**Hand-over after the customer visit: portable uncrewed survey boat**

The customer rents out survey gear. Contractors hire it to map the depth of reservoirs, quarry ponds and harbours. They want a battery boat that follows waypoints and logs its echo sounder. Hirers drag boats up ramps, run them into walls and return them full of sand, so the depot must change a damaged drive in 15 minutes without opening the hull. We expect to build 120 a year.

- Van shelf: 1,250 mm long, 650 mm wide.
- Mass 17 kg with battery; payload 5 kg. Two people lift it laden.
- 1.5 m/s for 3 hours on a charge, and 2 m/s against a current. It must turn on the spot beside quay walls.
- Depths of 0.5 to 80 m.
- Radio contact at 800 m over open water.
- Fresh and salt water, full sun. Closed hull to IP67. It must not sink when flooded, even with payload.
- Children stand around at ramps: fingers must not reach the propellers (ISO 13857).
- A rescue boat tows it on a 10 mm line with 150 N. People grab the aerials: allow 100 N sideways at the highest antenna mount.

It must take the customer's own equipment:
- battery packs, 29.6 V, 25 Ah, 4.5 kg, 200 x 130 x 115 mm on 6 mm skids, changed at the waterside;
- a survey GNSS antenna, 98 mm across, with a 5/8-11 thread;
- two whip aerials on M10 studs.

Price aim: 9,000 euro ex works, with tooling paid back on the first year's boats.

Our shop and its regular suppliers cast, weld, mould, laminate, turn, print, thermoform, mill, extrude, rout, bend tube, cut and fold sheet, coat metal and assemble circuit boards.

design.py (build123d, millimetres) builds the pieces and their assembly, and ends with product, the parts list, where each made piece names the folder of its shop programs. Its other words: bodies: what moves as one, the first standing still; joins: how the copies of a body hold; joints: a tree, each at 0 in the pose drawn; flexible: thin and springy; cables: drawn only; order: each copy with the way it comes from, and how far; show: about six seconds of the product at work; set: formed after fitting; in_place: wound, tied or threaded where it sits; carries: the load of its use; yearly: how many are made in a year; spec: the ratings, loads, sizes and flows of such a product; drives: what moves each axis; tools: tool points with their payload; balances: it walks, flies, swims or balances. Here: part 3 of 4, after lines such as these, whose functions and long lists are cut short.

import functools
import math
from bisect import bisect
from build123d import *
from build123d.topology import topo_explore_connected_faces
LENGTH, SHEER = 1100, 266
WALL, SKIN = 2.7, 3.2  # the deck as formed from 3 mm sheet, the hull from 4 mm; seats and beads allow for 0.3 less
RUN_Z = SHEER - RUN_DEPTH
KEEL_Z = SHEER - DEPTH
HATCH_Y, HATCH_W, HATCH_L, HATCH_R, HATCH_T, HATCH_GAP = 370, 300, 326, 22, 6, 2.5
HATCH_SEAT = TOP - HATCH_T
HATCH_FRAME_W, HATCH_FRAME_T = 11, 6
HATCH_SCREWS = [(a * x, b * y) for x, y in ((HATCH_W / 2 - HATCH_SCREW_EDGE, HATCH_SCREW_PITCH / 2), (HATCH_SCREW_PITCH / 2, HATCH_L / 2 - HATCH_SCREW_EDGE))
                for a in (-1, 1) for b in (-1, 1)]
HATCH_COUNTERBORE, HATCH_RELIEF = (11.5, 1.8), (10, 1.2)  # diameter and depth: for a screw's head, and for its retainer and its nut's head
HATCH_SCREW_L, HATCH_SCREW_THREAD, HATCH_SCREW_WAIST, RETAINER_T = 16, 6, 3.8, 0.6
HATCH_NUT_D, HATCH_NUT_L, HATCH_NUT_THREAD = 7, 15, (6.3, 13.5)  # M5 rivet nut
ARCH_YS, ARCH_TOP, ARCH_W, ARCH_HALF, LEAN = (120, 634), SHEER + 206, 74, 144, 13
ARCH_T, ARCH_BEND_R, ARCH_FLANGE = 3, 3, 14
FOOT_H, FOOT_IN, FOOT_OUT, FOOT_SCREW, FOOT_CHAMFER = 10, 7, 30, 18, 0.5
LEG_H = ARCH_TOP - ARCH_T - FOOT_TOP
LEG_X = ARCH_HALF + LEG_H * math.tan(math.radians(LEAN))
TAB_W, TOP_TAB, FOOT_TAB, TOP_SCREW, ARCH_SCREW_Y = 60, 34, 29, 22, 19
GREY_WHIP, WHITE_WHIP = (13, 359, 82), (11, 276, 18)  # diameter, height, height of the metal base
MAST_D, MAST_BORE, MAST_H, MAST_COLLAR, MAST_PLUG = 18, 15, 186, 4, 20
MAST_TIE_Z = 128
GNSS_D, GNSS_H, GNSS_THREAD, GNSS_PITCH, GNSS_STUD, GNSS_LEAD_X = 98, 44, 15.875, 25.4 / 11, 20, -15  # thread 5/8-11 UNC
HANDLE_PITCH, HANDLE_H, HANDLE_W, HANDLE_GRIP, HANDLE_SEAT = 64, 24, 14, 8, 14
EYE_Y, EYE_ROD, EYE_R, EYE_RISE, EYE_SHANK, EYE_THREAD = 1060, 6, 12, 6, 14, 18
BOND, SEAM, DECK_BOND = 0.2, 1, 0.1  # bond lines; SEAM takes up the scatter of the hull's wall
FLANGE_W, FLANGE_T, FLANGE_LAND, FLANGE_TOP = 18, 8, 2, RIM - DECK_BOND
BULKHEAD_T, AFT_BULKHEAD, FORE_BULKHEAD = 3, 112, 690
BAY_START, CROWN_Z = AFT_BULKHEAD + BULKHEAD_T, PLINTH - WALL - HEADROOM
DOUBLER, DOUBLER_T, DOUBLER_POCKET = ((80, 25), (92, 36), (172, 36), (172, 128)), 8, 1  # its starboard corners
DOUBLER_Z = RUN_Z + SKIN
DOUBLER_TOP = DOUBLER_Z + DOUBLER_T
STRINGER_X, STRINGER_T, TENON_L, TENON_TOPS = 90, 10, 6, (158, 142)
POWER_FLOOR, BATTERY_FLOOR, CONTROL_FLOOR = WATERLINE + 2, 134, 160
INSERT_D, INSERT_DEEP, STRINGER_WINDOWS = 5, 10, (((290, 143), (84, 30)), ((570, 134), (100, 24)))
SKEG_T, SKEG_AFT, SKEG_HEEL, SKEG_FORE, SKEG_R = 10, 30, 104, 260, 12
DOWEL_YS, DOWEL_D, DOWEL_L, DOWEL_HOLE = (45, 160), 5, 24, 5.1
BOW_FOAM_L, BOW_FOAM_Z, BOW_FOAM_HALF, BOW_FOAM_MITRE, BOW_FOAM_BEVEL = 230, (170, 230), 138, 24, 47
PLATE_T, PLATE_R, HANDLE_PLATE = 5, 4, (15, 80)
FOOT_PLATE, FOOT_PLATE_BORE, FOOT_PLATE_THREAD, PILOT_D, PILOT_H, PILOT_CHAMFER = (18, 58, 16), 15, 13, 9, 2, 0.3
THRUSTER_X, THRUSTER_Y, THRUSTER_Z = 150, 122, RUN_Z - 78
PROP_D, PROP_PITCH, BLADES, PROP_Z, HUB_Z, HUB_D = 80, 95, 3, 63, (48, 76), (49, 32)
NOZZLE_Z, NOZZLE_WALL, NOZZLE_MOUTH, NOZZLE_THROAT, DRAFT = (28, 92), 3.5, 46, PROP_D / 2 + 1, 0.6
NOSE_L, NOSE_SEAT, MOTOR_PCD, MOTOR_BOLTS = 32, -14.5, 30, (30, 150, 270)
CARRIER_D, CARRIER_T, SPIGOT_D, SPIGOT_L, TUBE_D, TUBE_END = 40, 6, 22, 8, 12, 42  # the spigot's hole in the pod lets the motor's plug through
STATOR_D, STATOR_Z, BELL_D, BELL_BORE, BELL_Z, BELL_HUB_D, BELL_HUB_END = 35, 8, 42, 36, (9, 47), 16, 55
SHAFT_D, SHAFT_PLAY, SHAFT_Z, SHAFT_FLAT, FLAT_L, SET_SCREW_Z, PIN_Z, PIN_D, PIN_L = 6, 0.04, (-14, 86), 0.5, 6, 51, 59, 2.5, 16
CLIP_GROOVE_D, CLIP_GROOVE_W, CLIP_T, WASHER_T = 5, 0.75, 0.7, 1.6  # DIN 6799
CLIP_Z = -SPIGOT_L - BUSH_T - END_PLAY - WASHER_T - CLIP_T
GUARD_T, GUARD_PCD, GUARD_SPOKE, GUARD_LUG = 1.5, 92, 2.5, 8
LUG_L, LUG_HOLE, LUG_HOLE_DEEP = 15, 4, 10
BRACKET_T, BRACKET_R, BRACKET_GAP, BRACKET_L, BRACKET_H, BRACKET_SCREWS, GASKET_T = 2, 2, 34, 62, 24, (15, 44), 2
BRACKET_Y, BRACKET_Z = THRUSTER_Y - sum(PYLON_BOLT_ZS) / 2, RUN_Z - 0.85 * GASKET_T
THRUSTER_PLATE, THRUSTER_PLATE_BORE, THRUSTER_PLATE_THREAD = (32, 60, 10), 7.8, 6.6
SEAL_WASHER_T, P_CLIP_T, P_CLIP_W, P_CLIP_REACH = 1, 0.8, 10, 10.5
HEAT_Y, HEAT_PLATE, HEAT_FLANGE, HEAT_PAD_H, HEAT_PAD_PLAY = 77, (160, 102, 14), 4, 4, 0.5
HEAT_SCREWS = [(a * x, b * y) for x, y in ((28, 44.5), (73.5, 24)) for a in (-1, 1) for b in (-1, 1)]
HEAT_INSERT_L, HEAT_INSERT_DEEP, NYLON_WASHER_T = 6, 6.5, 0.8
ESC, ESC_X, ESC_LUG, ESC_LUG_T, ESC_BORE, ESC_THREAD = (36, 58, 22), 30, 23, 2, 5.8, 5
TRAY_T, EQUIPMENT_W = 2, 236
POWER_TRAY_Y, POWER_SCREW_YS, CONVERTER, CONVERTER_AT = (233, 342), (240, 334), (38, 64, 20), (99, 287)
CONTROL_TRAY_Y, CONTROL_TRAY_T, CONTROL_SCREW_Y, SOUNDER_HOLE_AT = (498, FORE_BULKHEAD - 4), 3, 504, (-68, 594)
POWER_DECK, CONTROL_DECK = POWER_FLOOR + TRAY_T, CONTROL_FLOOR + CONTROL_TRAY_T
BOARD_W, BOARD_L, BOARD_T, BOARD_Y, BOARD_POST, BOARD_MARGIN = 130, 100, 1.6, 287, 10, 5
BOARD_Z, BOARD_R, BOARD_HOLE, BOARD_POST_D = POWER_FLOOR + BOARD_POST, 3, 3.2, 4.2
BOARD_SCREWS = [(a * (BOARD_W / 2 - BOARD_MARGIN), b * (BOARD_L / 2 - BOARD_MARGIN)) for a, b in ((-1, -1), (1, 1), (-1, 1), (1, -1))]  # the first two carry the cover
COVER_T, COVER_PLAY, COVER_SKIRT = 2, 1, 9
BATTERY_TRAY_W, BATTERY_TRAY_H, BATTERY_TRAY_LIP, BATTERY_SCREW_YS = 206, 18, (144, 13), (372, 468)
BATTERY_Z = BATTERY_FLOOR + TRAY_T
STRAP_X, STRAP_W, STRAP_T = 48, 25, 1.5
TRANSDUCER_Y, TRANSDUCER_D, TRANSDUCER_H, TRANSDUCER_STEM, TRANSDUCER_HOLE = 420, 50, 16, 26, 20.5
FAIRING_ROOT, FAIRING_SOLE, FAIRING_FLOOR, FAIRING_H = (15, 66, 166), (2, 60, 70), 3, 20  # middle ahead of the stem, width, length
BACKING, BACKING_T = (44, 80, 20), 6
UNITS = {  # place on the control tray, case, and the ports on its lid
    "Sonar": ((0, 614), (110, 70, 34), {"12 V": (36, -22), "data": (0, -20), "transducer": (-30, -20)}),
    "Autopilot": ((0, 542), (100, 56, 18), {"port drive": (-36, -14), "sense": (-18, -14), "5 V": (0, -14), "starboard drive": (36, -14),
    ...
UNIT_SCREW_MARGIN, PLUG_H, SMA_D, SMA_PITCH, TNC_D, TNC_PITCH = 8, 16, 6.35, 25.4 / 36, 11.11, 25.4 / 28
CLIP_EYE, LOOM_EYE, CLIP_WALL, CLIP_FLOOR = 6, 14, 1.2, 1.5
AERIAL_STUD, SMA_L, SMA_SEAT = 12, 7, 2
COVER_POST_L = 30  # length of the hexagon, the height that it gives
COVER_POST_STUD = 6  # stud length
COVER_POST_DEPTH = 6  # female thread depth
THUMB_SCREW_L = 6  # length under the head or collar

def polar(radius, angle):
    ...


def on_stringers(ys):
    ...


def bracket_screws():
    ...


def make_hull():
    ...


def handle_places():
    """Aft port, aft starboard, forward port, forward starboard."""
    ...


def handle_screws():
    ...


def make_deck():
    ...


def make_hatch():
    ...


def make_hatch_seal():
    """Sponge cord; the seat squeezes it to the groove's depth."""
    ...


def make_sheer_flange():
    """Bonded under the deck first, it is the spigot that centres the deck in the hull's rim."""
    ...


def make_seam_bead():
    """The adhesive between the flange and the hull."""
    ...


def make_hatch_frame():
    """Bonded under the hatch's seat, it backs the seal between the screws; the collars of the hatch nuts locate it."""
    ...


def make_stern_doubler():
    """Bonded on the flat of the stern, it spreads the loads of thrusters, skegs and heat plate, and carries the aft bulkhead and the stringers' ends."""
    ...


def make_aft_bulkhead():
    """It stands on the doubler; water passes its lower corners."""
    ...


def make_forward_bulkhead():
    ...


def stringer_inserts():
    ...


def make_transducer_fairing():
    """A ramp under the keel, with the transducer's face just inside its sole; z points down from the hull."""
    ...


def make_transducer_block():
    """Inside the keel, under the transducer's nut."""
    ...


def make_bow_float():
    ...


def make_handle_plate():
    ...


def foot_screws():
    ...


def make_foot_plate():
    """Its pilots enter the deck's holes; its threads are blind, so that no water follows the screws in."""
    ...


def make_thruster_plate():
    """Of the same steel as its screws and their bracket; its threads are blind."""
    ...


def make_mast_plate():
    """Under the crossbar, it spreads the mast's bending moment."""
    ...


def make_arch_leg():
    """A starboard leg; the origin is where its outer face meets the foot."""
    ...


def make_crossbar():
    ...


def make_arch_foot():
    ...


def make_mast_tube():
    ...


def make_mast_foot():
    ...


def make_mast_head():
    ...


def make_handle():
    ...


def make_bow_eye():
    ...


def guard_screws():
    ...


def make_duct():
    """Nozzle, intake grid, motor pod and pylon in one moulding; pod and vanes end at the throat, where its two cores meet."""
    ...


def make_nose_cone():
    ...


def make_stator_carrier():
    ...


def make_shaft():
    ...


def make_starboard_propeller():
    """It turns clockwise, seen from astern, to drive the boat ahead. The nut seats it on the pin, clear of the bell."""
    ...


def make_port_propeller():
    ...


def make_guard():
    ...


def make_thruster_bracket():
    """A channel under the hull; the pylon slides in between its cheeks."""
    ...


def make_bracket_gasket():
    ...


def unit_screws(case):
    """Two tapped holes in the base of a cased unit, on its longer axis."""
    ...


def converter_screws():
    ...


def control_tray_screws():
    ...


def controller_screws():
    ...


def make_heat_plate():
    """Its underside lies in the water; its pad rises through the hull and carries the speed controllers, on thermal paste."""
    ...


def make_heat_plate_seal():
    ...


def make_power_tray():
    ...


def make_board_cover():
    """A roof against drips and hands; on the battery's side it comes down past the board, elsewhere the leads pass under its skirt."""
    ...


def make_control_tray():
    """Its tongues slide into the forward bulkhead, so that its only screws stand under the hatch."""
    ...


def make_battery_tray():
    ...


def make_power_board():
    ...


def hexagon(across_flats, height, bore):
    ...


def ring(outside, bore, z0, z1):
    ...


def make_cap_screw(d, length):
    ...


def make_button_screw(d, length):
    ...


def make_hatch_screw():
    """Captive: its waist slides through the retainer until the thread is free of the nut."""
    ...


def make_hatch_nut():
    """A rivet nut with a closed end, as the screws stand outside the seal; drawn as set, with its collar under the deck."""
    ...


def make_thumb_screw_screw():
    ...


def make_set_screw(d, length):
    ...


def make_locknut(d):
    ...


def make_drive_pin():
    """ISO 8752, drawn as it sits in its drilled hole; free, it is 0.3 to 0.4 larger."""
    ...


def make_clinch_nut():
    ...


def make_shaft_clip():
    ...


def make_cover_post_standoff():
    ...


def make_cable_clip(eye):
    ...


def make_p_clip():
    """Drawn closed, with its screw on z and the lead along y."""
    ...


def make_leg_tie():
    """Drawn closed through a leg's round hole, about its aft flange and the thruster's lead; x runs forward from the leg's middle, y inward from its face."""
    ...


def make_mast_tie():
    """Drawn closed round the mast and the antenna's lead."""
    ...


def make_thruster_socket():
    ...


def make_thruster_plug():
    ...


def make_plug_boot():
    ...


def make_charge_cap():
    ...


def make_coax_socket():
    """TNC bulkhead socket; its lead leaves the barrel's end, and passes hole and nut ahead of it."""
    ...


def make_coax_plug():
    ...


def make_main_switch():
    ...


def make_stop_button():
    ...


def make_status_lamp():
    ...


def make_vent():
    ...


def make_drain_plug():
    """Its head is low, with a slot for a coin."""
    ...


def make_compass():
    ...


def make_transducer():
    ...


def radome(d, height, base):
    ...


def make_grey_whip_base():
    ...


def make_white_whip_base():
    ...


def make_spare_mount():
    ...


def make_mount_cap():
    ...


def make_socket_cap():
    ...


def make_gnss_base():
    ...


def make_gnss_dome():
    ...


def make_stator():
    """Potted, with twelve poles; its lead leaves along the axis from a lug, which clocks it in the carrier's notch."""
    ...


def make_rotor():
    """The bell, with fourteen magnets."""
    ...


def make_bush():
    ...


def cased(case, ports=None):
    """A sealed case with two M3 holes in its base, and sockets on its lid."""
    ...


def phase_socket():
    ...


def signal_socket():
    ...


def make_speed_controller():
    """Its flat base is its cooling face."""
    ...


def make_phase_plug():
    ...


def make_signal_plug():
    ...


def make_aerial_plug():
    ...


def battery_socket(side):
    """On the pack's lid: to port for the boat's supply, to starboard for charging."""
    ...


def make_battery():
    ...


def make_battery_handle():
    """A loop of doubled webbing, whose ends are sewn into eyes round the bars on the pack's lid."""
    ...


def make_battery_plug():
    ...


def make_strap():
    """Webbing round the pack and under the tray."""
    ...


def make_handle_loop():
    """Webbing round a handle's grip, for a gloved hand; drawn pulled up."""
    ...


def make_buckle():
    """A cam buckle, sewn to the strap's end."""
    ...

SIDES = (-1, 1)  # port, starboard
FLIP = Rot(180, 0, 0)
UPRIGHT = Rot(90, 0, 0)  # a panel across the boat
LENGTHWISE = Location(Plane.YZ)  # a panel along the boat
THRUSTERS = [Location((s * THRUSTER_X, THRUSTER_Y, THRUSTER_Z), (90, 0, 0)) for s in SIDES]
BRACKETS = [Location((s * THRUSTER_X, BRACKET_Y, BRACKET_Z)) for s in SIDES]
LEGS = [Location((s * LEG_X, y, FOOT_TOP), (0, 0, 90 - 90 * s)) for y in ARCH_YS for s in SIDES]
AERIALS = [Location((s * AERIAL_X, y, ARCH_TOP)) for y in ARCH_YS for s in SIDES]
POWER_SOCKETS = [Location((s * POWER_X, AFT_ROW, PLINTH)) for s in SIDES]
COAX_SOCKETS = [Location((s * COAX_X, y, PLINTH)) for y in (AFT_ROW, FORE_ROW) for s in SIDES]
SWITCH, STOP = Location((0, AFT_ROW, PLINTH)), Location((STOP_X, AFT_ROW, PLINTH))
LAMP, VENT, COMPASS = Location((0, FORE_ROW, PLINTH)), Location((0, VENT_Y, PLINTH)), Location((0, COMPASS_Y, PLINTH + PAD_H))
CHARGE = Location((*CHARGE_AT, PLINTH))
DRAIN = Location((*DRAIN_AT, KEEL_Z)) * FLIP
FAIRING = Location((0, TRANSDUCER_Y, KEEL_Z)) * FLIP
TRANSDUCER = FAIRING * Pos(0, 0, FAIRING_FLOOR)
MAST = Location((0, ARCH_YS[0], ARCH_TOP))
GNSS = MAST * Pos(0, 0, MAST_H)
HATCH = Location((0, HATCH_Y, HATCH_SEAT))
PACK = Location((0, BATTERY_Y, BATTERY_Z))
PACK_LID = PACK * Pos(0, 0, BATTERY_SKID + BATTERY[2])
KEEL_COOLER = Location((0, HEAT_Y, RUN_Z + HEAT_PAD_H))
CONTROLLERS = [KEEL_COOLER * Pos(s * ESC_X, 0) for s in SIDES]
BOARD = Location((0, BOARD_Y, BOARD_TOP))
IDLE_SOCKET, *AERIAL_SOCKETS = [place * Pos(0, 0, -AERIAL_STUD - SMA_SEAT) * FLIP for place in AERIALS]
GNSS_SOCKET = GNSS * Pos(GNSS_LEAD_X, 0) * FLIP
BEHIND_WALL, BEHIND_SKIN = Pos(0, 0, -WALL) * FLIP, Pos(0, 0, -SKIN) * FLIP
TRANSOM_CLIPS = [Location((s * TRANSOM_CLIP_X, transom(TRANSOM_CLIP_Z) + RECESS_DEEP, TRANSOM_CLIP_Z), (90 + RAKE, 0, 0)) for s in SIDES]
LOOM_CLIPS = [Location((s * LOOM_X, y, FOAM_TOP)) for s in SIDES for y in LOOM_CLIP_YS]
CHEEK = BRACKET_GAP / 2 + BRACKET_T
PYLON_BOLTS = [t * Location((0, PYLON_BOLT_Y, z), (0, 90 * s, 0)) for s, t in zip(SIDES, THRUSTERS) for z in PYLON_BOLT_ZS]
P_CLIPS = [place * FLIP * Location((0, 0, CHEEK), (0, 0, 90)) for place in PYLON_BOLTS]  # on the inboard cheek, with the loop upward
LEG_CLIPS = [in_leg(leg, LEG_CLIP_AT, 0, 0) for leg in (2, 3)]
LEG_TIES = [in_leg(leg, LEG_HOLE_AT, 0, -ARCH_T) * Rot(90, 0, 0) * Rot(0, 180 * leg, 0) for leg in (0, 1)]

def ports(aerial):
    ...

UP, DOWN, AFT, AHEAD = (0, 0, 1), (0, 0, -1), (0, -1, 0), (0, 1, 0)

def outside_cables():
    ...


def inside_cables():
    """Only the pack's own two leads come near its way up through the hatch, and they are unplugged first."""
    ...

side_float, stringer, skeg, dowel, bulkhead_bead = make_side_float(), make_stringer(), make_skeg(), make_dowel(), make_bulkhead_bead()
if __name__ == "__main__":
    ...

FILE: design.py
    thruster_plate, foot_plate, handle_plate = make_thruster_plate(), make_foot_plate(), make_handle_plate()
    hatch_nut, hatch_screw, retainer = make_hatch_nut(), make_hatch_screw(), ring(9, HATCH_SCREW_WAIST + 0.1, -RETAINER_T, 0)
    leg, crossbar, foot, handle, handle_loop, clinch_nut = make_arch_leg(), make_crossbar(), make_arch_foot(), make_handle(), make_handle_loop(), make_clinch_nut()
    clip, loom_clip, p_clip, tie, leg_tie = make_cable_clip(CLIP_EYE), make_cable_clip(LOOM_EYE), make_p_clip(), make_mast_tie(), make_leg_tie()
    duct, nose, carrier, shaft, guard, bracket, gasket = make_duct(), make_nose_cone(), make_stator_carrier(), make_shaft(), make_guard(), make_thruster_bracket(), make_bracket_gasket()
    stator, rotor, bush, shaft_clip, locknut, strap, buckle = make_stator(), make_rotor(), make_bush(), make_shaft_clip(), make_locknut(5), make_strap(), make_buckle()
    power_socket, power_plug, boot, coax_socket, coax_plug = make_thruster_socket(), make_thruster_plug(), make_plug_boot(), make_coax_socket(), make_coax_plug()
    spare_mount, mount_cap, signal_plug, aerial_plug = make_spare_mount(), make_mount_cap(), make_signal_plug(), make_aerial_plug()
    controller, phase_plug, converter, cover_post, thumb_screw = make_speed_controller(), make_phase_plug(), cased(CONVERTER), make_cover_post_standoff(), make_thumb_screw_screw()
    unit = {name: Location((*at, CONTROL_DECK)) * cased(case, lid) for name, (at, case, lid) in UNITS.items()}
    nut_10, nut_12, nut_16 = hexagon(12, 2, 10), hexagon(17, 4, 12), hexagon(19, 2.5, 16)
    eye_nut, eye_washer, eye_locknut = hexagon(10, 3, EYE_ROD), ring(18, 6.4, 0, WASHER_T), make_locknut(EYE_ROD)
    washer, thrust_washer, seal_washer, nylon_washer = ring(10, 5.3, 0, 1), ring(12, 6.4, 0, WASHER_T), ring(10, 5, 0, SEAL_WASHER_T), ring(9, 4.3, 0, NYLON_WASHER_T)
    tray_insert, heat_insert, guard_insert = ring(INSERT_D, 4, -8, 0), ring(INSERT_D, 4, -HEAT_INSERT_L, 0), ring(LUG_HOLE, 3, -6, 0)
    board_post, pin, set_screw = ring(BOARD_POST_D, 3, 0, BOARD_POST), make_drive_pin(), make_set_screw(4, 5)
    foot_screw, arch_screw, bracket_screw, heat_screw, tray_screw, unit_screw, controller_screw = (
        make_button_screw(*size) for size in ((6, 25), (5, 10), (5, 20), (4, 12), (4, 10), (3, 8), (3, 6)))
    aft_handle_screw, fore_handle_screw, pylon_bolt, motor_screw, guard_screw = (make_cap_screw(*size) for size in ((5, 25), (5, 30), (5, 50), (3, 20), (3, 8)))
    bracket_seats = [place * Pos(x, y, -BRACKET_T) * FLIP for place in BRACKETS for x, y in bracket_screws()]
    heat_seats = [Location((x, HEAT_Y + y, RUN_Z - HEAT_FLANGE)) * FLIP for x, y in HEAT_SCREWS]
    top_screws = [place * Pos(ARCH_HALF - LEG_X - TOP_SCREW, s * ARCH_SCREW_Y, LEG_H) for place in LEGS for s in SIDES]
    eye_legs = [Location((s * EYE_R, EYE_Y, SHEER)) for s in SIDES]
    assembly = Compound(children=[
        Location((0, 0, 0)) * make_hull(),  # Hull-1
        Location((0, 0, 0)) * make_deck(),  # Deck-1
        Location((0, 0, FLANGE_TOP)) * make_sheer_flange(),  # Sheer flange-1
        Location((0, 0, FLANGE_TOP)) * make_seam_bead(),  # Seam bead-1
        *[Location((0, y, CROWN_Z)) * bulkhead_bead for y in (AFT_BULKHEAD, FORE_BULKHEAD)],  # Bulkhead bead
        Location((0, 0, DOUBLER_Z)) * make_stern_doubler(),  # Stern doubler-1
        Location((0, BAY_START, 0)) * UPRIGHT * make_aft_bulkhead(),  # Aft bulkhead-1
        Location((0, FORE_BULKHEAD + BULKHEAD_T, 0)) * UPRIGHT * make_forward_bulkhead(),  # Forward bulkhead-1
        *[Location((s * STRINGER_X - STRINGER_T / 2, 0, 0)) * LENGTHWISE * stringer for s in SIDES],  # Stringer
        *[Location((x, y, z)) * tray_insert for y, z in stringer_inserts() for x in (-STRINGER_X, STRINGER_X)],  # Tray insert
        *[Location((s * STRINGER_X - SKEG_T / 2, 0, 0)) * LENGTHWISE * skeg for s in SIDES],  # Skeg
        *[Location((x, y, DOUBLER_TOP - DOWEL_L)) * dowel for x, y in on_stringers(DOWEL_YS)],  # Skeg dowel
        *[Location((0, (BAY_START + FORE_BULKHEAD) / 2, 0), (0, 0, 90 - 90 * s)) * side_float for s in SIDES],  # Side float
        Location((0, FORE_BULKHEAD + BULKHEAD_T + BOW_FOAM_L / 2, sum(BOW_FOAM_Z) / 2)) * make_bow_float(),  # Bow float-1
        *[Location((s * THRUSTER_X, BRACKET_Y, DOUBLER_TOP - DOUBLER_POCKET)) * thruster_plate for s in SIDES],  # Thruster plate
        *[place * Pos(FOOT_SCREW, 0, PILOT_H - FOOT_H - WALL) * foot_plate for place in LEGS],  # Foot plate
        *[place * Pos(0, 0, -WALL - DECK_BOND - PLATE_T - FLANGE_T * (k > 1)) * handle_plate for k, place in enumerate(handle_places())],  # Handle plate
        *[HATCH * Pos(x, y) * hatch_nut for x, y in HATCH_SCREWS],  # Hatch nut
        Location((0, 0, HATCH_SEAT - WALL - DECK_BOND - HATCH_FRAME_T)) * make_hatch_frame(),  # Hatch frame-1
        HATCH * make_hatch(),  # Hatch-1
        HATCH * make_hatch_seal(),  # Hatch seal-1
        *[HATCH * Pos(x, y, HATCH_T - HATCH_COUNTERBORE[1]) * hatch_screw for x, y in HATCH_SCREWS],  # Hatch screw
        *[HATCH * Pos(x, y, HATCH_RELIEF[1]) * retainer for x, y in HATCH_SCREWS],  # Screw retainer
        *[place * foot for place in LEGS],  # Arch foot
        *[place * leg for place in LEGS],  # Arch leg
        *[Location((0, y, ARCH_TOP)) * crossbar for y in ARCH_YS],  # Crossbar
        *[place * Pos(FOOT_SCREW, s * ARCH_SCREW_Y, ARCH_T) * foot_screw for place in LEGS for s in SIDES],  # Foot screw
        *[place * Pos(0, 0, ARCH_T) * arch_screw for place in top_screws],  # Arch screw
        *[place * Pos(0, 0, -ARCH_T) * FLIP * clinch_nut for place in top_screws],  # Arch nut
        MAST * make_mast_foot(),  # Mast foot-1
        MAST * Pos(0, 0, MAST_COLLAR) * make_mast_tube(),  # Mast tube-1
        GNSS * FLIP * make_mast_head(),  # Mast head-1
        MAST * Pos(0, 0, -ARCH_T - PLATE_T) * make_mast_plate(),  # Mast plate-1
        MAST * Pos(0, 0, -ARCH_T - PLATE_T) * FLIP * make_button_screw(8, 20),  # Mast screw-1
        GNSS * make_gnss_base(),  # GNSS base-1
        GNSS * make_gnss_dome(),  # GNSS dome-1
        MAST * Pos(0, 0, MAST_TIE_Z) * tie,  # Mast tie-1
        AERIALS[2] * make_grey_whip_base(),  # Grey whip base-1
        AERIALS[2] * radome(*GREY_WHIP),  # Grey whip-1
        AERIALS[3] * make_white_whip_base(),  # White whip base-1
        AERIALS[3] * radome(*WHITE_WHIP),  # White whip-1
        *[place * spare_mount for place in AERIALS[:2]],  # Spare mount
        *[place * mount_cap for place in AERIALS[:2]],  # Mount cap
        IDLE_SOCKET * make_socket_cap(),  # Socket cap-1
        *[place * handle for place in handle_places()],  # Handle
        *[place * handle_loop for place in handle_places()],  # Handle loop
        *[place * Pos(0, 0, HANDLE_SEAT) * aft_handle_screw for place in handle_screws()[:4]],  # Aft handle screw
        *[place * Pos(0, 0, HANDLE_SEAT) * fore_handle_screw for place in handle_screws()[4:]],  # Forward handle screw
        Location((0, EYE_Y, SHEER)) * make_bow_eye(),  # Bow eye-1
        *[place * eye_nut for place in eye_legs],  # Eye nut
        *[place * BEHIND_WALL * eye_washer for place in eye_legs],  # Eye washer
        *[place * BEHIND_WALL * Pos(0, 0, WASHER_T) * eye_locknut for place in eye_legs],  # Eye locknut
        *[place * power_socket for place in POWER_SOCKETS],  # Thruster socket
        *[place * power_plug for place in POWER_SOCKETS],  # Thruster plug
        *[place * boot for place in POWER_SOCKETS],  # Plug boot
        *[place * coax_socket for place in COAX_SOCKETS],  # Coax socket
        *[place * coax_plug for place in COAX_SOCKETS],  # Coax plug
        SWITCH * make_main_switch(),  # Main switch-1
        STOP * make_stop_button(),  # Stop button-1
        LAMP * make_status_lamp(),  # Status lamp-1
        VENT * make_vent(),  # Vent-1
        CHARGE * power_socket,  # Charge socket-1
        CHARGE * make_charge_cap(),  # Charge cap-1
        COMPASS * make_compass(),  # Compass-1
        DRAIN * make_drain_plug(),  # Drain plug-1
        TRANSDUCER * make_transducer(),  # Transducer-1
        FAIRING * make_transducer_fairing(),  # Transducer fairing-1
        FAIRING * BEHIND_SKIN * make_transducer_block(),  # Transducer block-1
        FAIRING * BEHIND_SKIN * Pos(0, 0, BACKING_T) * hexagon(30, 10, 20),  # Transducer nut-1
        *[place * nut_16 for place in (*(p * BEHIND_WALL for p in (*POWER_SOCKETS, SWITCH, STOP)), DRAIN * BEHIND_SKIN, CHARGE * BEHIND_WALL)],  # Panel nut M16
        *[place * BEHIND_WALL * nut_12 for place in (*COAX_SOCKETS, VENT, COMPASS)],  # Panel nut M12
        *[place * FLIP * nut_10 for place in (*(a * Pos(0, 0, -2 * ARCH_T) for a in AERIALS), LAMP * Pos(0, 0, -WALL))],  # Panel nut M10
        *[place * gasket for place in BRACKETS],  # Bracket gasket
        *[place * bracket for place in BRACKETS],  # Thruster bracket
        *[place * seal_washer for place in bracket_seats],  # Sealing washer
        *[place * Pos(0, 0, SEAL_WASHER_T) * bracket_screw for place in bracket_seats],  # Bracket screw
        *[place * Pos(0, 0, CHEEK) * pylon_bolt for place in PYLON_BOLTS],  # Pylon bolt
        *[place * p_clip for place in P_CLIPS],  # P-clip
        *[place * Pos(0, 0, 2 * P_CLIP_T) * locknut for place in P_CLIPS],  # Pylon nut
        *[t * duct for t in THRUSTERS],  # Duct
        *[t * nose for t in THRUSTERS],  # Nose cone
        *[t * carrier for t in THRUSTERS],  # Stator carrier
        *[t * Location((*polar(MOTOR_PCD / 2, angle), NOSE_SEAT)) * FLIP * motor_screw for t in THRUSTERS for angle in MOTOR_BOLTS],  # Motor screw
        *[t * place * bush for t in THRUSTERS for place in (Pos(0, 0, -SPIGOT_L) * FLIP, Pos(0, 0, TUBE_END))],  # Bush
        *[t * stator for t in THRUSTERS],  # Stator
        *[t * rotor for t in THRUSTERS],  # Rotor
        *[t * shaft for t in THRUSTERS],  # Shaft
        *[t * Location((0, SHAFT_D / 2 - SHAFT_FLAT + 5, SET_SCREW_Z), (-90, 0, 0)) * set_screw for t in THRUSTERS],  # Set screw
        *[t * Pos(0, 0, CLIP_Z + CLIP_T) * thrust_washer for t in THRUSTERS],  # Thrust washer
        *[t * Pos(0, 0, CLIP_Z) * shaft_clip for t in THRUSTERS],  # Shaft clip

        *[t * Location((0, PIN_L / 2, PIN_Z), (90, 0, 0)) * pin for t in THRUSTERS],  # Drive pin
        THRUSTERS[0] * make_port_propeller(),  # Port propeller-1
        THRUSTERS[1] * make_starboard_propeller(),  # Starboard propeller-1
        *[t * Pos(0, 0, HUB_Z[1]) * washer for t in THRUSTERS],  # Washer
        *[t * Pos(0, 0, HUB_Z[1] + 1) * locknut for t in THRUSTERS],  # Locknut
        *[t * Pos(0, 0, NOZZLE_Z[1]) * guard for t in THRUSTERS],  # Guard
        *[t * Pos(x, y, NOZZLE_Z[1]) * guard_insert for t in THRUSTERS for x, y in guard_screws()],  # Guard insert
        *[t * Pos(x, y, NOZZLE_Z[1] + GUARD_T) * guard_screw for t in THRUSTERS for x, y in guard_screws()],  # Guard screw
        KEEL_COOLER * make_heat_plate(),  # Heat plate-1
        KEEL_COOLER * Pos(0, 0, -HEAT_PAD_H) * make_heat_plate_seal(),  # Heat plate seal-1
        *[Location((x, HEAT_Y + y, DOUBLER_Z)) * FLIP * heat_insert for x, y in HEAT_SCREWS],  # Heat plate insert
        *[place * nylon_washer for place in heat_seats],  # Heat plate washer
        *[place * Pos(0, 0, NYLON_WASHER_T) * heat_screw for place in heat_seats],  # Heat plate screw
        *[place * controller for place in CONTROLLERS],  # Speed controller
        *[KEEL_COOLER * Pos(x, y, ESC_LUG_T) * controller_screw for x, y in controller_screws()],  # Controller screw
        *[place * phase_socket() * phase_plug for place in CONTROLLERS],  # Phase plug
        Location((0, 0, POWER_FLOOR)) * make_power_tray(),  # Power tray-1
        Location((-CONVERTER_AT[0], CONVERTER_AT[1], POWER_DECK)) * converter,  # Converter 5 V-1
        Location((*CONVERTER_AT, POWER_DECK)) * converter,  # Converter 12 V-1
        *[Location((x, y, POWER_FLOOR)) * FLIP * unit_screw for x, y in converter_screws()],  # Power unit screw
        *[Location((x, BOARD_Y + y, POWER_FLOOR)) * board_post for x, y in BOARD_SCREWS],  # Board post
        Location((0, BOARD_Y, BOARD_Z)) * make_power_board(),  # Power board-1
        *[BOARD * Pos(x, y) * unit_screw for x, y in BOARD_SCREWS[2:]],  # Board screw
        *[BOARD * Pos(x, y) * cover_post for x, y in BOARD_SCREWS[:2]],  # Cover post
        BOARD * Pos(0, 0, COVER_POST_L) * make_board_cover(),  # Board cover-1
        *[BOARD * Pos(x, y, COVER_POST_L + COVER_T) * thumb_screw for x, y in BOARD_SCREWS[:2]],  # Cover screw
        Location((0, 0, CONTROL_FLOOR)) * make_control_tray(),  # Control tray-1
        unit["Sonar"],  # Sonar-1
        unit["Autopilot"],  # Autopilot-1
        unit["GNSS receiver"],  # GNSS receiver-1
        unit["Data radio"],  # Data radio-1
        unit["Control receiver"],  # Control receiver-1
        *[Location((x, y, CONTROL_FLOOR)) * FLIP * unit_screw for x, y in control_tray_screws()],  # Control unit screw
        *[place * signal_plug for place in (*ports(aerial=False), *(c * signal_socket() for c in CONTROLLERS))],  # Signal plug
        *[place * aerial_plug for place in (*ports(aerial=True), GNSS_SOCKET, *AERIAL_SOCKETS)],  # Aerial plug
        Location((0, 0, BATTERY_FLOOR)) * make_battery_tray(),  # Battery tray-1
        *[Location((x, y, z)) * tray_screw for ys, z in ((POWER_SCREW_YS, POWER_DECK), (BATTERY_SCREW_YS, BATTERY_Z), ([CONTROL_SCREW_Y], CONTROL_DECK)) for x, y in on_stringers(ys)],  # Tray screw
        PACK * make_battery(),  # Battery-1
        PACK_LID * make_battery_handle(),  # Battery handle-1
        PACK * battery_socket(-1) * make_battery_plug(),  # Battery plug-1
        PACK * battery_socket(1) * phase_plug,  # Charge plug-1
        *[PACK * Pos(s * STRAP_X, 0, -TRAY_T) * strap for s in SIDES],  # Strap
        *[PACK_LID * Pos(s * STRAP_X, 20) * buckle for s in SIDES],  # Buckle
        *[place * clip for place in TRANSOM_CLIPS],  # Transom clip
        *[place * clip for place in LEG_CLIPS],  # Cable clip
        *[place * loom_clip for place in LOOM_CLIPS],  # Loom clip
        *[place * leg_tie for place in LEG_TIES],  # Leg tie
    ])


# ---------------------------------------------------------------- the product

ORANGE, BLACK, STEEL = "#f2600f plastic", "black plastic", "stainless steel"
BELOW = DOWN


def made(name, material, finish, *threads):
    return {name: {"folder": name.lower().replace(" ", "_"), "material": material, "finish": finish, **({"threads": list(threads)} if threads else {})}}


def bought(name, what, material, finish, grams, *threads):
    return {name: {"bought": what, "material": material, "finish": finish, "grams": grams, **({"threads": list(threads)} if threads else {})}}


def standard(name, what, finish=STEEL, material="stainless steel 316"):
    return {name: {"bought": what, "material": material, "finish": finish}}


def male(d, pitch, z0, z1, x=0, y=0):
    return {"male": True, "d": d, "pitch": pitch, "from": [x, y, z0], "to": [x, y, z1]}


def female(d, pitch, z0, z1, x=0, y=0):
    return {**male(d, pitch, z0, z1, x, y), "male": False}


def socket_thread(d, mouth, depth):
    return {**female(d, 1, 0, 0), "from": list(mouth.position), "to": list((mouth * Pos(0, 0, -depth)).position)}


def case_threads(case, lid=None):
    sockets = [male(SMA_D, SMA_PITCH, case[2], case[2] + SMA_L, *at) if "aerial" in name else female(8, 1, case[2] + 2, case[2] - 4, *at) for name, at in (lid or {}).items()]
    return [female(3, 0.5, 0, 8, *at) for at in unit_screws(case)] + sockets


def cased_unit(name, what, finish, grams):
    return bought(name, what, "aluminium 6061-T6", finish, grams, *case_threads(*UNITS[name][1:]))


def copies(name, first, last=None):
    return [f"{name}-{k}" for k in range(first, (last or first) + 1)]


def put(names, way=UP, travel=40):
    return {"put": [names] if isinstance(names, str) else names, "from": list(way), "travel": travel}


def group(name, *steps):
    return {"group": name, "steps": list(steps)}


def thruster_steps(k):
    """Builds the port (1) or starboard (2) thruster on the bench and hangs it under the stern; the motor's plug and lead go through the pod ahead of it."""
    side, outboard, inboard = ("port", "starboard")[k - 1], (SIDES[k - 1], 0, 0), (-SIDES[k - 1], 0, 0)
    four, two = (4 * k - 3, 4 * k), (2 * k - 1, 2 * k)
    return [
        group(f"{side} rotor", put(f"Shaft-{k}"), put(f"Rotor-{k}", AHEAD, 110), put(f"Set screw-{k}", UP, 15), put(f"Drive pin-{k}", UP, 20)),
        group(f"{side} motor", put(f"Stator carrier-{k}"), put(f"Stator-{k}", AFT, 50), put(f"Bush-{2 * k - 1}", AHEAD, 20), put(f"Bush-{2 * k}", AFT, 20),
              put(f"@{side} rotor", AFT, 70), put(f"Thrust washer-{k}", AHEAD, 15), put(f"Shaft clip-{k}", (-1, 0, 0), 15)),
        group(f"{side} thruster", put(f"Duct-{k}"), put(copies("Guard insert", *four), AFT, 15), put(f"@{side} motor", AFT, 120), put(f"Nose cone-{k}", AHEAD, 25),
              put(copies("Motor screw", 3 * k - 2, 3 * k), AHEAD), put(f"{side.title()} propeller-1", AFT, 60), put(f"Washer-{k}", AFT, 25), put(f"Locknut-{k}", AFT, 25),
              put(f"Guard-{k}", AFT, 15), put(copies("Guard screw", *four), AFT, 15)),
        put(f"Bracket gasket-{k}", BELOW, 20), put(f"Thruster bracket-{k}", BELOW, 30), put(copies("Sealing washer", *four), BELOW, 30), put(copies("Bracket screw", *four), BELOW),
        put(f"@{side} thruster", BELOW, 60), put(copies("Pylon bolt", *two), outboard, 60), put(copies("P-clip", *two), inboard, 15), put(copies("Pylon nut", *two), inboard, 15)]


def arch_steps(k):
    """Builds the aft (1) or forward (2) arch, without its aerials."""
    steps = [group(f"leg {leg}", put(f"Arch leg-{leg}"), put(copies("Arch nut", 2 * leg - 1, 2 * leg), BELOW, 10)) for leg in (2 * k - 1, 2 * k)]
    return steps, [put(f"Crossbar-{k}"), put([f"@leg {2 * k - 1}"], BELOW, 30), put([f"@leg {2 * k}"], BELOW, 30), put(copies("Arch screw", 4 * k - 3, 4 * k), UP, 20)]


MOTOR = "flooded brushless outrunner motor 3528, frameless, 140 KV, 30 V 400 W, potted stator"
GNSS_ANTENNA = "survey GNSS antenna, multiband, 5 V by its coaxial lead, SMA socket, 5/8-11 mount"
GREY_AERIAL, WHITE_AERIAL = "glass-fibre whip antenna 900 MHz, M10 stud, SMA socket", "glass-fibre whip antenna 2.4 GHz, M10 stud, SMA socket"
MOUNT_THREADS = male(10, 0.75, 0, -AERIAL_STUD), male(SMA_D, SMA_PITCH, -AERIAL_STUD, -AERIAL_STUD - SMA_L)
POWER_PLUG = "sealed keyed plug, 3 pins, 60 V 20 A, screw lock"
BATTERY_PACK = "lithium battery pack 8S 29.6 V 25 Ah, 50 A, in a sealed case with a webbing handle, with protection board, thermistor and fused charge port"
ADHESIVE = "two-part methacrylate resin adhesive, gap-filling, laid as a bead"
SIGNAL_PLUGS, AERIAL_PLUGS, HATCH_FIXINGS = len(ports(aerial=False)), len(ports(aerial=True)), len(HATCH_SCREWS)
TORQUE, PEAK_TORQUE, RPM = 0.9, 1.3, 3500  # 0.068 N m an ampere: 13 A steady, 19 A at the limit set in the controllers

product = {
    "name": "Portable uncrewed survey boat",
    "yearly": 120,
    "pieces": {
        **made("Hull", "ASA", ORANGE),
        **made("Deck", "ASA", ORANGE),
        **made("Sheer flange", "ASA", "light grey plastic"),
        **made("Hatch frame", "ASA", "light grey plastic"),
        **made("Aft bulkhead", "ASA", "light grey plastic"),
        **made("Forward bulkhead", "ASA", "light grey plastic"),
        **made("Stringer", "ASA", "light grey plastic"),
        **made("Stern doubler", "ASA", "light grey plastic"),
        **made("Skeg", "ASA", ORANGE),
        **made("Transducer fairing", "PA12", BLACK),
        **made("Transducer block", "ASA", "light grey plastic"),
        **made("Side float", "foam", "#e8e2c8 plastic"),  # both floats are closed-cell PVC foam
        **made("Bow float", "foam", "#e8e2c8 plastic"),
        **made("Thruster plate", "stainless steel 316", STEEL, *(female(5, 0.8, 0, THRUSTER_PLATE_THREAD, *at) for at in bracket_screws())),
        **made("Foot plate", "aluminium 6061-T6", "aluminium", *(female(6, 1, 0, -FOOT_PLATE_THREAD, *at) for at in foot_screws())),
        **made("Handle plate", "stainless steel 316", STEEL, *(female(5, 0.8, PLATE_T, 0, 0, s * HANDLE_PITCH / 2) for s in SIDES)),
        **made("Hatch", "ASA", "white plastic"),
        **made("Arch foot", "aluminium 6061-T6", "black paint"),
        **made("Arch leg", "aluminium 5052-H32", "black paint"),
        **made("Crossbar", "aluminium 5052-H32", "black paint"),
        **made("Mast plate", "aluminium 5052-H32", "black paint"),
        **made("Mast foot", "aluminium 6061-T6", "aluminium", female(8, 1.25, 0, MAST_COLLAR + MAST_PLUG)),
        **made("Mast tube", "aluminium 6061-T6", "aluminium"),
        **made("Mast head", "aluminium 6061-T6", "aluminium", male(GNSS_THREAD, GNSS_PITCH, -GNSS_STUD, -4)),
        **made("Handle", "PA12", BLACK),
        **made("Bow eye", "stainless steel 316", STEEL, *(male(EYE_ROD, 1, -EYE_SHANK, EYE_THREAD - EYE_SHANK, s * EYE_R) for s in SIDES)),
        **made("Bracket gasket", "rubber EPDM", "black rubber"),
        **made("Thruster bracket", "stainless steel 316", STEEL),
        **made("Duct", "PA6-GF30", BLACK),
        **made("Nose cone", "PA12", BLACK),
        **made("Stator carrier", "aluminium 6061-T6", "aluminium", *(female(3, 0.5, 0, CARRIER_T, *polar(MOTOR_PCD / 2, angle)) for angle in MOTOR_BOLTS)),
        **made("Shaft", "stainless steel 316", STEEL, male(5, 0.8, SHAFT_Z[1], HUB_Z[1] - 2)),
        **made("Port propeller", "PA12", "dark grey paint"),
        **made("Starboard propeller", "PA12", "dark grey paint"),
        **made("Guard", "stainless steel 316", STEEL),
        **made("Heat plate", "aluminium 6061-T6", "aluminium", *(female(3, 0.5, 0, -ESC_THREAD, *at) for at in controller_screws())),
        **made("Power tray", "aluminium 5052-H32", "aluminium"),
        **made("Board cover", "PA12", "light grey plastic"),
        **made("Control tray", "phenolic laminate", "#b9b478 plastic"),
        **made("Battery tray", "aluminium 5052-H32", "aluminium"),
        **made("Power board", "FR4", "green"),
        **bought("Stator", MOTOR, "copper", "copper", 135),
        **bought("Rotor", MOTOR, "stainless steel 316", "dark grey paint", 95, {"male": False, "d": 4, "pitch": 0.7, "from": [0, BELL_HUB_D / 2, SET_SCREW_Z], "to": [0, SHAFT_D / 2, SET_SCREW_Z]}),
        **bought("Bush", "flanged plain bush 6 x 8 x 10, flange 12, plastic, under-water grade", "filled PPS with solid lubricant", "dark grey plastic", 0.41),
        **bought("Battery", BATTERY_PACK, "ABS", "#23406e plastic", 4500, socket_thread(16, battery_socket(-1), 10), socket_thread(12, battery_socket(1), 10)),
        **bought("Battery handle", BATTERY_PACK, "fabric", "black cloth", 12),
        **bought("Charge plug", "keyed charging plug, 2 poles, 60 V 15 A, screw lock", "PA6", "red plastic", 8, male(12, 1, 0, -7)),
        **bought("Charge socket", "sealed keyed charging socket 16 mm, 2 pins, 60 V 15 A, IP68", "brass", "nickel", 22, male(16, 1, 0, -18), male(16, 1, 3, 12)),
        **bought("Charge cap", "sealing cap M16 with gasket, for a panel socket", "PA6", BLACK, 2, female(16, 1, 5, 12)),
        **bought("Battery plug", "keyed battery plug, 2 poles, 60 V 50 A, screw lock", "PA6", "yellow plastic", 25, male(16, 1, 0, -8)),
        **bought("Strap", "polyester webbing 25 x 1.5", "fabric", "black cloth", 18),
        **bought("Handle loop", "polyester webbing 25 x 1.5, its ends sewn together round the handle", "fabric", "black cloth", 11),
        **bought("Buckle", "cam buckle for 25 webbing", "acetal (POM)", BLACK, 7),
        **bought("Speed controller", "reversing brushless speed controller 36 V 30 A, sensorless, potted, with leads", "aluminium 6061-T6", "red paint", 110,
                 socket_thread(12, phase_socket(), 8), socket_thread(8, signal_socket(), 6)),
        **bought("Phase plug", "keyed motor plug, 3 poles, 60 V 20 A, screw lock", "PA6", "yellow plastic", 8, male(12, 1, 0, -7)),
        **bought("Converter 5 V", "potted DC converter 18-40 V to 5 V 3 A, with leads", "aluminium 6061-T6", "aluminium", 70, *case_threads(CONVERTER)),
        **bought("Converter 12 V", "potted DC converter 18-40 V to 12 V 3 A, with leads", "aluminium 6061-T6", "aluminium", 70, *case_threads(CONVERTER)),
        **cased_unit("Sonar", "echo sounder 200 kHz, 0.3 to 80 m, 12 V 6 W", "black paint", 320),
        **cased_unit("Autopilot", "boat autopilot with inertial sensors, 5 V 3 W", "dark grey paint", 110),
        **cased_unit("GNSS receiver", "RTK GNSS receiver, 12 V 2 W", "blue paint", 90),
        **cased_unit("Data radio", "data radio 900 MHz, 12 V 5 W", "grey paint", 100),
        **cased_unit("Control receiver", "radio control receiver 2.4 GHz, 5 V 0.5 W", "black paint", 20),
        **bought("Signal plug", "keyed circular connector plug M8, 4 pins, on its lead", "brass", "nickel", 5, male(8, 1, 0, -5)),
        **bought("Aerial plug", "SMA plug, crimped on its lead", "brass", "nickel", 3, female(SMA_D, SMA_PITCH, 0, 5)),
        **bought("Transducer", "through-hull echo sounder transducer 200 kHz, potted, with sealing ring", "PVC", BLACK, 180, male(20, 1.5, 0, -TRANSDUCER_STEM)),
        **bought("Compass", "sealed compass sensor, 5 V, deck mount", "ASA", "white plastic", 25, male(12, 1, 0, -11)),
        **bought("GNSS base", GNSS_ANTENNA, "aluminium 6061-T6", "grey paint", 60, female(GNSS_THREAD, GNSS_PITCH, 0, GNSS_STUD + 2),
                 male(SMA_D, SMA_PITCH, SMA_SEAT, SMA_SEAT - SMA_L, GNSS_LEAD_X)),
        **bought("GNSS dome", GNSS_ANTENNA, "ASA", "white plastic", 170),
        **bought("Grey whip base", GREY_AERIAL, "brass", "nickel", 55, *MOUNT_THREADS),
        **bought("Grey whip", GREY_AERIAL, "glass fibre", "#66727a plastic", 55),
        **bought("White whip base", WHITE_AERIAL, "brass", "nickel", 25, *MOUNT_THREADS),
        **bought("White whip", WHITE_AERIAL, "glass fibre", "white plastic", 40),
        **bought("Spare mount", "TNC antenna mount, M10 stud, SMA socket", "brass", "nickel", 14, *MOUNT_THREADS, male(TNC_D, TNC_PITCH, 2, 12)),
        **bought("Mount cap", "TNC protective cap", "PP", "#2b86d6 plastic", 1, female(TNC_D, TNC_PITCH, 3, 12)),
        **bought("Socket cap", "SMA protective cap", "brass", "nickel", 1, female(SMA_D, SMA_PITCH, 0, 5)),
        **bought("Thruster socket", "sealed keyed panel socket 16 mm, 3 pins, 60 V 20 A, IP68", "brass", "nickel", 22, male(16, 1, 0, -18), male(16, 1, 3, 12)),
        **bought("Thruster plug", POWER_PLUG, "brass", "nickel", 24, female(16, 1, 5, 12)),
        **bought("Plug boot", POWER_PLUG, "TPU", BLACK, 1),
        **bought("Coax socket", "sealed TNC bulkhead socket with coaxial lead", "brass", "nickel", 18, male(12, 1, 0, -18), male(TNC_D, TNC_PITCH, 3, 16)),
        **bought("Coax plug", "TNC plug, crimped on its lead", "brass", "nickel", 12, female(TNC_D, TNC_PITCH, 10, 16)),
        **bought("Main switch", "sealed latching push switch 16 mm, 36 V 3 A, IP67", "stainless steel 316", STEEL, 20, male(16, 1, 0, -15)),
        **bought("Stop button", "sealed latching stop button 16 mm, normally closed, 36 V 1 A, IP67", "PA6", BLACK, 14, male(16, 1, 0, -15)),
        **bought("Status lamp", "sealed LED panel lamp 10 mm, blue, 24 V 10 mA", "PC", "#3f6fc4 plastic", 4, male(10, 0.75, 0, -14)),
        **bought("Vent", "membrane vent M12 with sealing ring, IP68", "PA6", "light grey plastic", 2, male(12, 1, 0, -10)),
        **bought("Drain plug", "drain plug M16 with sealing ring", "PA6", BLACK, 4, male(16, 1, 0, -10)),
        **bought("Transducer nut", "hull nut M20x1.5, hexagon 30, 10 thick, nylon", "PA6", BLACK, 5.3, female(20, 1.5, 0, 10)),
        **bought("Panel nut M16", "thin panel nut M16x1, hexagon 19, 2.5 thick, brass", "brass", "nickel", 2.3, female(16, 1, 0, 2.5)),
        **bought("Panel nut M12", "thin panel nut M12x1, hexagon 17, 4 thick, brass", "brass", "nickel", 4.5, female(12, 1, 0, 4)),
        **bought("Panel nut M10", "thin panel nut M10x0.75, hexagon 12, 2 thick, brass", "brass", "nickel", 0.8, female(10, 0.75, 0, 2)),
        **bought("Cover post", "male-female hexagon standoff M3 x 30 + 6, 5.5 across flats, brass", "brass", "nickel", 6.68,
                 male(3, 0.5, -0.75, -COVER_POST_STUD), female(3, 0.5, COVER_POST_L, COVER_POST_L - COVER_POST_DEPTH)),
        **bought("Cover screw", "knurled thumb screw M3 x 6, with collar, head 12 x 7.5", "stainless steel 303", STEEL, 3.5, male(3, 0.5, 0, -THUMB_SCREW_L)),
        **bought("Hatch screw", "captive screw M5 x 16, waisted, low head with a coin slot, stainless", "stainless steel 316", "white paint", 3,
                 male(5, 0.8, HATCH_SCREW_THREAD - HATCH_SCREW_L, -HATCH_SCREW_L)),
        "Screw retainer": {"bought": "retaining washer for a captive screw M5, nylon", "material": "PA6", "finish": "white plastic", "grams": 0.04, "flexible": True},
        "Hatch nut": {"bought": "blind rivet nut M5, closed end, knurled, reduced head, sheet 0.5-3, stainless", "material": "stainless steel 316", "finish": STEEL, "grams": 2.9,
                      "threads": [female(5, 0.8, *(-depth for depth in HATCH_NUT_THREAD))], "set": True},
        **bought("Seam bead", ADHESIVE, "methacrylate resin", "#d8d4c0 plastic", 22),
        **bought("Bulkhead bead", ADHESIVE, "methacrylate resin", "#d8d4c0 plastic", 1.8),
        **bought("Heat plate seal", "O-ring 120 x 2.5, EPDM", "rubber EPDM", "black rubber", 2.2),
        **bought("Sealing washer", "bonded seal M5, 10 x 1, stainless with an EPDM lip", "stainless steel 316", STEEL, 0.4),
        **bought("P-clip", "P-clip 5 mm, band 10 wide, coated stainless, M5", "stainless steel 316", "black paint", 2.4),
        **bought("Loom clip", "snap-in cable clip 14 mm, with a base for bonding", "PA6", BLACK, 1.2),
        **bought("Leg tie", "nylon cable tie 3.6 wide, weatherproof", "PA6", BLACK, 0.4),
        **bought("Hatch seal", "closed-cell EPDM sponge cord 5 mm, joined into a ring", "foam", "black rubber", 10),
        **bought("Transom clip", "snap-in cable clip 6 mm, with a base for bonding", "PA6", "white plastic", 0.5),
        **bought("Cable clip", "snap-in cable clip 6 mm, with a base for bonding", "PA6", BLACK, 0.5),
        **bought("Mast tie", "nylon cable tie 3.6 wide, weatherproof", "PA6", BLACK, 0.5),
        **bought("Drive pin", "slotted spring pin ISO 8752 2.5 x 16, heavy duty, stainless", "stainless spring steel 301", STEEL, 0.37),
        **bought("Eye washer", "large washer ISO7093 M6, 18 x 1.6, stainless", "stainless steel 316", STEEL, 2.8),
        **standard("Skeg dowel", "ISO2338 5x24"),
        **standard("Heat plate insert", "INSERT M4x6"),
        **standard("Heat plate washer", "NYLON M4", "white plastic", "PA6"),
        **standard("Heat plate screw", "ISO7380 M4x12"),
        **standard("Controller screw", "ISO7380 M3x6"),
        **standard("Foot screw", "ISO7380 M6x25"),
        **standard("Arch screw", "ISO7380 M5x10", "blackened steel"),
        **standard("Arch nut", "CLINCH M5"),
        **standard("Mast screw", "ISO7380 M8x20"),
        **standard("Aft handle screw", "ISO4762 M5x25"),
        **standard("Forward handle screw", "ISO4762 M5x30"),
        **standard("Eye nut", "ISO4035 M6"),
        **standard("Eye locknut", "ISO7040 M6"),
        **standard("Bracket screw", "ISO7380 M5x20"),
        **standard("Pylon bolt", "ISO4762 M5x50"),
        **standard("Pylon nut", "ISO7040 M5"),
        **standard("Locknut", "ISO7040 M5"),
        **standard("Washer", "ISO7089 M5"),
        **standard("Motor screw", "ISO4762 M3x20"),
        **standard("Set screw", "ISO4026 M4x5"),
        **standard("Thrust washer", "ISO7089 M6"),
        **standard("Shaft clip", "DIN6799 5"),
        **standard("Guard insert", "INSERT M3x6", "brass", "brass"),
        **standard("Guard screw", "ISO4762 M3x8"),
        **standard("Tray insert", "INSERT M4x8", "brass", "brass"),
        **standard("Tray screw", "ISO7380 M4x10"),
        **standard("Power unit screw", "ISO7380 M3x8"),
        **standard("Control unit screw", "ISO7380 M3x8"),
        **standard("Board screw", "ISO7380 M3x8"),
        **standard("Board post", "STANDOFF M3x10"),
    },
    "bodies": {
        "boat": ["Hull-1"],
        **{f"{side} rotor": [f"{side.title()} propeller-1", *(f"{name}-{k}" for name in ("Rotor", "Shaft", "Set screw", "Thrust washer", "Shaft clip", "Drive pin", "Washer", "Locknut"))]
           for k, side in ((1, "port"), (2, "starboard"))},
    },
    "joins": [
        # methacrylate adhesive; it also fills the wedge between a square-cut edge and the curved hull
        *[[name, "Hull-1", "glue"] for name in ("Deck-1", "Seam bead-1", "Stern doubler-1", "Aft bulkhead-1", "Forward bulkhead-1", "Transducer block-1",
                                                 *copies("Skeg", 1, 2), *copies("Skeg dowel", 1, 4), *copies("Stringer", 1, 2))],
        *[[name, "Deck-1", "glue"] for name in ("Sheer flange-1", "Hatch frame-1", *copies("Bulkhead bead", 1, 2), *copies("Foot plate", 1, 4))],
        ["Seam bead-1", "Sheer flange-1", "glue"],
        ["Bulkhead bead-1", "Aft bulkhead-1", "glue"],
        ["Bulkhead bead-2", "Forward bulkhead-1", "glue"],
        *[[name, "Stern doubler-1", "glue"] for name in ("Aft bulkhead-1", *copies("Stringer", 1, 2), *copies("Thruster plate", 1, 2), *copies("Skeg dowel", 1, 2))],
        *[[f"Skeg dowel-{k + 1}", f"Skeg-{k % 2 + 1}", "glue"] for k in range(4)],
        *[[f"Skeg dowel-{k + 2}", f"Stringer-{k}", "glue"] for k in (1, 2)],
        *[[name, panel, "glue"] for name in (*copies("Stringer", 1, 2), *copies("Side float", 1, 2)) for panel in ("Aft bulkhead-1", "Forward bulkhead-1")],
        ["Bow float-1", "Forward bulkhead-1", "glue"],
        *[[name, "Sheer flange-1", "glue"] for name in copies("Handle plate", 1, 4)],
        *[[name, "Deck-1", "glue"] for name in copies("Handle plate", 1, 2)],
        # no hand reaches the nuts of the drain plug and the compass, so they stay in place when these are screwed out
        ["Panel nut M16-5", "Hull-1", "glue"],
        ["Panel nut M12-6", "Deck-1", "glue"],
        # handles, bow eye, hatch nuts, transducer and heat plate screws are bedded in polyurethane sealant, which fills their holes and locks the threads
        *[[name, "Deck-1", "glue"] for name in copies("Handle", 1, 4)],
        ["Transducer fairing-1", "Hull-1", "glue"],
        *[[name, "Deck-1", "crimp"] for name in copies("Hatch nut", 1, HATCH_FIXINGS)],
        ["Hatch seal-1", "Hatch-1", "glue"],
        ["Mast foot-1", "Mast tube-1", "glue"],
        ["Mast head-1", "Mast tube-1", "glue"],
        ["Mast tie-1", "Mast tube-1", "tie"],
        # the straps are drawn tight by their cam buckles, not knotted
        *[[f"Strap-{k}", "Battery-1", "tie"] for k in (1, 2)],
        *[[f"Strap-{k}", "Battery tray-1", "tie"] for k in (1, 2)],
        *[[f"Strap-{k}", f"Buckle-{k}", "sew"] for k in (1, 2)],
        # the handles' loops are sewn closed round the grips before the handles are screwed down
        *[[f"Handle loop-{k}", f"Handle-{k}", "sew"] for k in (1, 2, 3, 4)],
        *[[f"Transom clip-{k}", "Hull-1", "glue"] for k in (1, 2)],
        *[[f"Cable clip-{k}", f"Arch leg-{k + 2}", "glue"] for k in (1, 2)],
        *[[f"Leg tie-{k}", f"Arch leg-{k}", "tie"] for k in (1, 2)],
        *[[f"Loom clip-{k + 1}", f"Side float-{k // 2 + 1}", "glue"] for k in range(4)],
        # the knurled inserts are melted in
        *[[f"Tray insert-{k + 1}", f"Stringer-{k % 2 + 1}", "press"] for k in range(10)],
        *[[name, "Stern doubler-1", "press"] for name in copies("Heat plate insert", 1, 8)],
        *[[f"Guard insert-{k + 1}", f"Duct-{k // 4 + 1}", "press"] for k in range(8)],
        # nuts and standoffs clinch into the sheet; bushes and spring pins are sold oversize and drawn as fitted
        *[[f"Arch nut-{k + 1}", f"Arch leg-{k // 2 + 1}", "press"] for k in range(8)],
        *[[name, "Power tray-1", "press"] for name in copies("Board post", 1, 4)],
        *[[f"Bush-{k + 1}", f"Stator carrier-{k // 2 + 1}", "press"] for k in range(4)],
        *[[f"Drive pin-{k}", f"Shaft-{k}", "press"] for k in (1, 2)],
        *[[f"Stator-{k}", f"Stator carrier-{k}", "glue"] for k in (1, 2)],
        *[[f"Shaft clip-{k}", f"Shaft-{k}", "snap"] for k in (1, 2)],
        # set, motor, guard, bracket, mast, arch and foot screws have a nylon locking patch, which their names leave out
    ],
    # a positive turn of either propeller drives the boat ahead
    "joints": [{"name": f"{side} propeller", "type": "hinge", "on": "boat", "moves": f"{side} rotor", "at": [s * THRUSTER_X, THRUSTER_Y - CARRIER_T, THRUSTER_Z], "axis": [0, s, 0]}
               for s, side in zip(SIDES, ("port", "starboard"))],
    "drives": [{"joint": f"{side} propeller", "by": [f"Stator-{k}", f"Rotor-{k}"], "rated": TORQUE, "peak": PEAK_TORQUE, "speed": RPM * 6, "brake": False}
               for k, side in ((1, "port"), (2, "starboard"))],
    # the sounder is the tool; the payload itself is strapped on the pack or rides on the crossbars
    "tools": [{"on": "Transducer-1", "at": [0, TRANSDUCER_Y, KEEL_Z - FAIRING_FLOOR - TRANSDUCER_H], "payload_kg": 5}],
    "balances": True,  # it floats; ashore it rests on both skegs and the keel, 9 degrees bow down
    # Rails
    #   Pack, 29.6 V (33.6 V full), 40 A at most, cut by its own protection at 50 A -> battery lead (2 x 6 mm2) -> power board, where each branch has its own fuse.
    #   Two motor rails, each 13 A steady and 19 A peak: 25 A fuse -> relay (40 A at 60 V DC) -> lead (2 x 2.5 mm2) -> speed controller
    #     -> phase plug and lead (3 x 1.3 mm2, thin-walled) -> deck socket -> plug -> thruster cable -> stator.
    #   Run rail, 0.1 A: main switch -> stop button -> a precharge resistor to each motor rail, and both relay coils, which close 0.7 s later.
    #   Switched rail, 29.6 V, 1 A: 3 A fuse -> main switch -> status lamp, voltage sense, and a fuse for each converter.
    #   Charging, 33.6 V, 10 A: capped deck socket -> lead (2 x 1.5 mm2) -> the pack's fused charge port, which gives no voltage out.
    #   12 V, 1.1 A: starboard converter -> sonar, GNSS receiver, data radio.
    #   5 V, 0.8 A: port converter -> autopilot -> control receiver and compass, by their signal leads.
    # Signals
    #   Autopilot -> both speed controllers (pulses); control receiver, GNSS receiver, data radio, sonar, compass -> autopilot.
    #   Sense lead -> autopilot: the pack's voltage, the stop button (which also sets the pulses to neutral), and the motor rails (which shows a stuck relay).
    #   Transducer -> sonar. GNSS antenna -> aft port socket -> GNSS receiver. Grey whip -> forward port socket -> data radio.
    #   White whip -> forward starboard socket -> control receiver. Starboard spare mount -> aft starboard socket -> data radio.
    "cables": outside_cables() + inside_cables(),
    "order": [
        put("Hull-1"),
        *[group(f"skeg {k}", put(f"Skeg-{k}"), put(copies("Skeg dowel", 1, 4)[k - 1::2], UP, 20)) for k in (1, 2)],
        put("@skeg 1", BELOW, 70), put("@skeg 2", BELOW, 70),
        group("doubler", put("Stern doubler-1"), put(copies("Heat plate insert", 1, 8), BELOW, 15), put(copies("Thruster plate", 1, 2), UP, 15)),
        put("@doubler", UP, 130),
        *[group(f"stringer {k}", put(f"Stringer-{k}"), put(copies("Tray insert", 1, 10)[k - 1::2], UP, 15)) for k in (1, 2)],
        put("@stringer 1", UP, 190), put("@stringer 2", UP, 190),
        put(["Aft bulkhead-1", "Forward bulkhead-1"], UP, 180),
        put([*copies("Side float", 1, 2), "Bow float-1"], UP, 120), put(copies("Loom clip", 1, 4), UP, 20),
        put("Transducer fairing-1", BELOW, 30), put("Transducer-1", BELOW, 50), put("Transducer block-1", UP, 30), put("Transducer nut-1", UP, 30),
        put("Panel nut M16-5", UP, 15), put("Drain plug-1", BELOW, 20),
        group("bow eye", put("Bow eye-1"), put(copies("Eye nut", 1, 2), BELOW, 25)),
        *[group(f"handle {k}", put(f"Handle-{k}"), {"put": [f"Handle loop-{k}"], "in_place": "threaded"}) for k in (1, 2, 3, 4)],
        # the handles' screws locate the flange and its plates while their adhesive cures
        group("deck", put("Deck-1"), put(copies("Foot plate", 1, 4), BELOW, 80), put(copies("Hatch nut", 1, HATCH_FIXINGS), UP, 25), put("Hatch frame-1", BELOW, 80),
              put(copies("Handle plate", 1, 2), BELOW, 20), put("Sheer flange-1", BELOW, 30), put(copies("Handle plate", 3, 4), BELOW, 20),
              *[put(f"@handle {k}", UP, 20) for k in (1, 2, 3, 4)], put([*copies("Aft handle screw", 1, 4), *copies("Forward handle screw", 1, 4)], UP, 45),
              put([*copies("Thruster socket", 1, 2), *copies("Coax socket", 1, 4), "Main switch-1", "Stop button-1", "Status lamp-1", "Vent-1", "Charge socket-1", "Compass-1"], UP, 35),
              put([*copies("Panel nut M16", 1, 4), "Panel nut M16-6", *copies("Panel nut M12", 1, 6), "Panel nut M10-5"], BELOW, 35),
              put("@bow eye", UP, 25), put(copies("Eye washer", 1, 2), BELOW, 20), put(copies("Eye locknut", 1, 2), BELOW, 20)),
        {"put": ["Seam bead-1", *copies("Bulkhead bead", 1, 2)], "in_place": "poured"},
        put("@deck", UP, 60),
        # all that follows goes in after the deck is bonded, from below or through the hatch, and comes out the same way
        group("cooler", put("Heat plate-1"), put("Heat plate seal-1", UP, 15), put(copies("Speed controller", 1, 2), UP, 20), put(copies("Controller screw", 1, 4), UP, 30),
              put([*copies("Phase plug", 1, 2), *copies("Signal plug", SIGNAL_PLUGS + 1, SIGNAL_PLUGS + 2)], UP, 20)),
        put("@cooler", BELOW, 200), put(copies("Heat plate washer", 1, 8), BELOW, 15), put(copies("Heat plate screw", 1, 8), BELOW, 20),
        put("Battery tray-1", UP, 210), put(copies("Tray screw", 5, 8), UP, 20),
        group("power tray", put("Power tray-1"), put(copies("Board post", 1, 4), BELOW, 15), put(["Converter 5 V-1", "Converter 12 V-1"], UP, 20),
              put(copies("Power unit screw", 1, 4), BELOW, 15), put("Power board-1", UP, 20), put([*copies("Board screw", 1, 2), *copies("Cover post", 1, 2)], UP, 15)),
        put("@power tray", UP, 170), put(copies("Tray screw", 1, 4), UP, 20), put("Board cover-1", UP, 160), put(copies("Cover screw", 1, 2), UP, 15),
        group("control tray", put("Control tray-1"), put([f"{name}-1" for name in UNITS], UP, 20), put(copies("Control unit screw", 1, 10), BELOW, 15)),
        {"put": ["@control tray"], "path": [[0, -115, 0], [0, 0, 76], [0, -80, 0], [0, 0, 110]]},
        put(copies("Tray screw", 9, 10), UP, 20),
        {"put": [*copies("Signal plug", 1, SIGNAL_PLUGS), *copies("Aerial plug", 1, AERIAL_PLUGS)], "path": [[0, 0, 40], [0, -130, 0], [0, 0, 130]]},
        *thruster_steps(1), *thruster_steps(2),
        put(copies("Transom clip", 1, 2), AFT, 25),
        group("mast", put("Mast tube-1"), put("Mast foot-1", BELOW, 30), put("Mast head-1", UP, 30)),
        *arch_steps(1)[0], *arch_steps(2)[0],
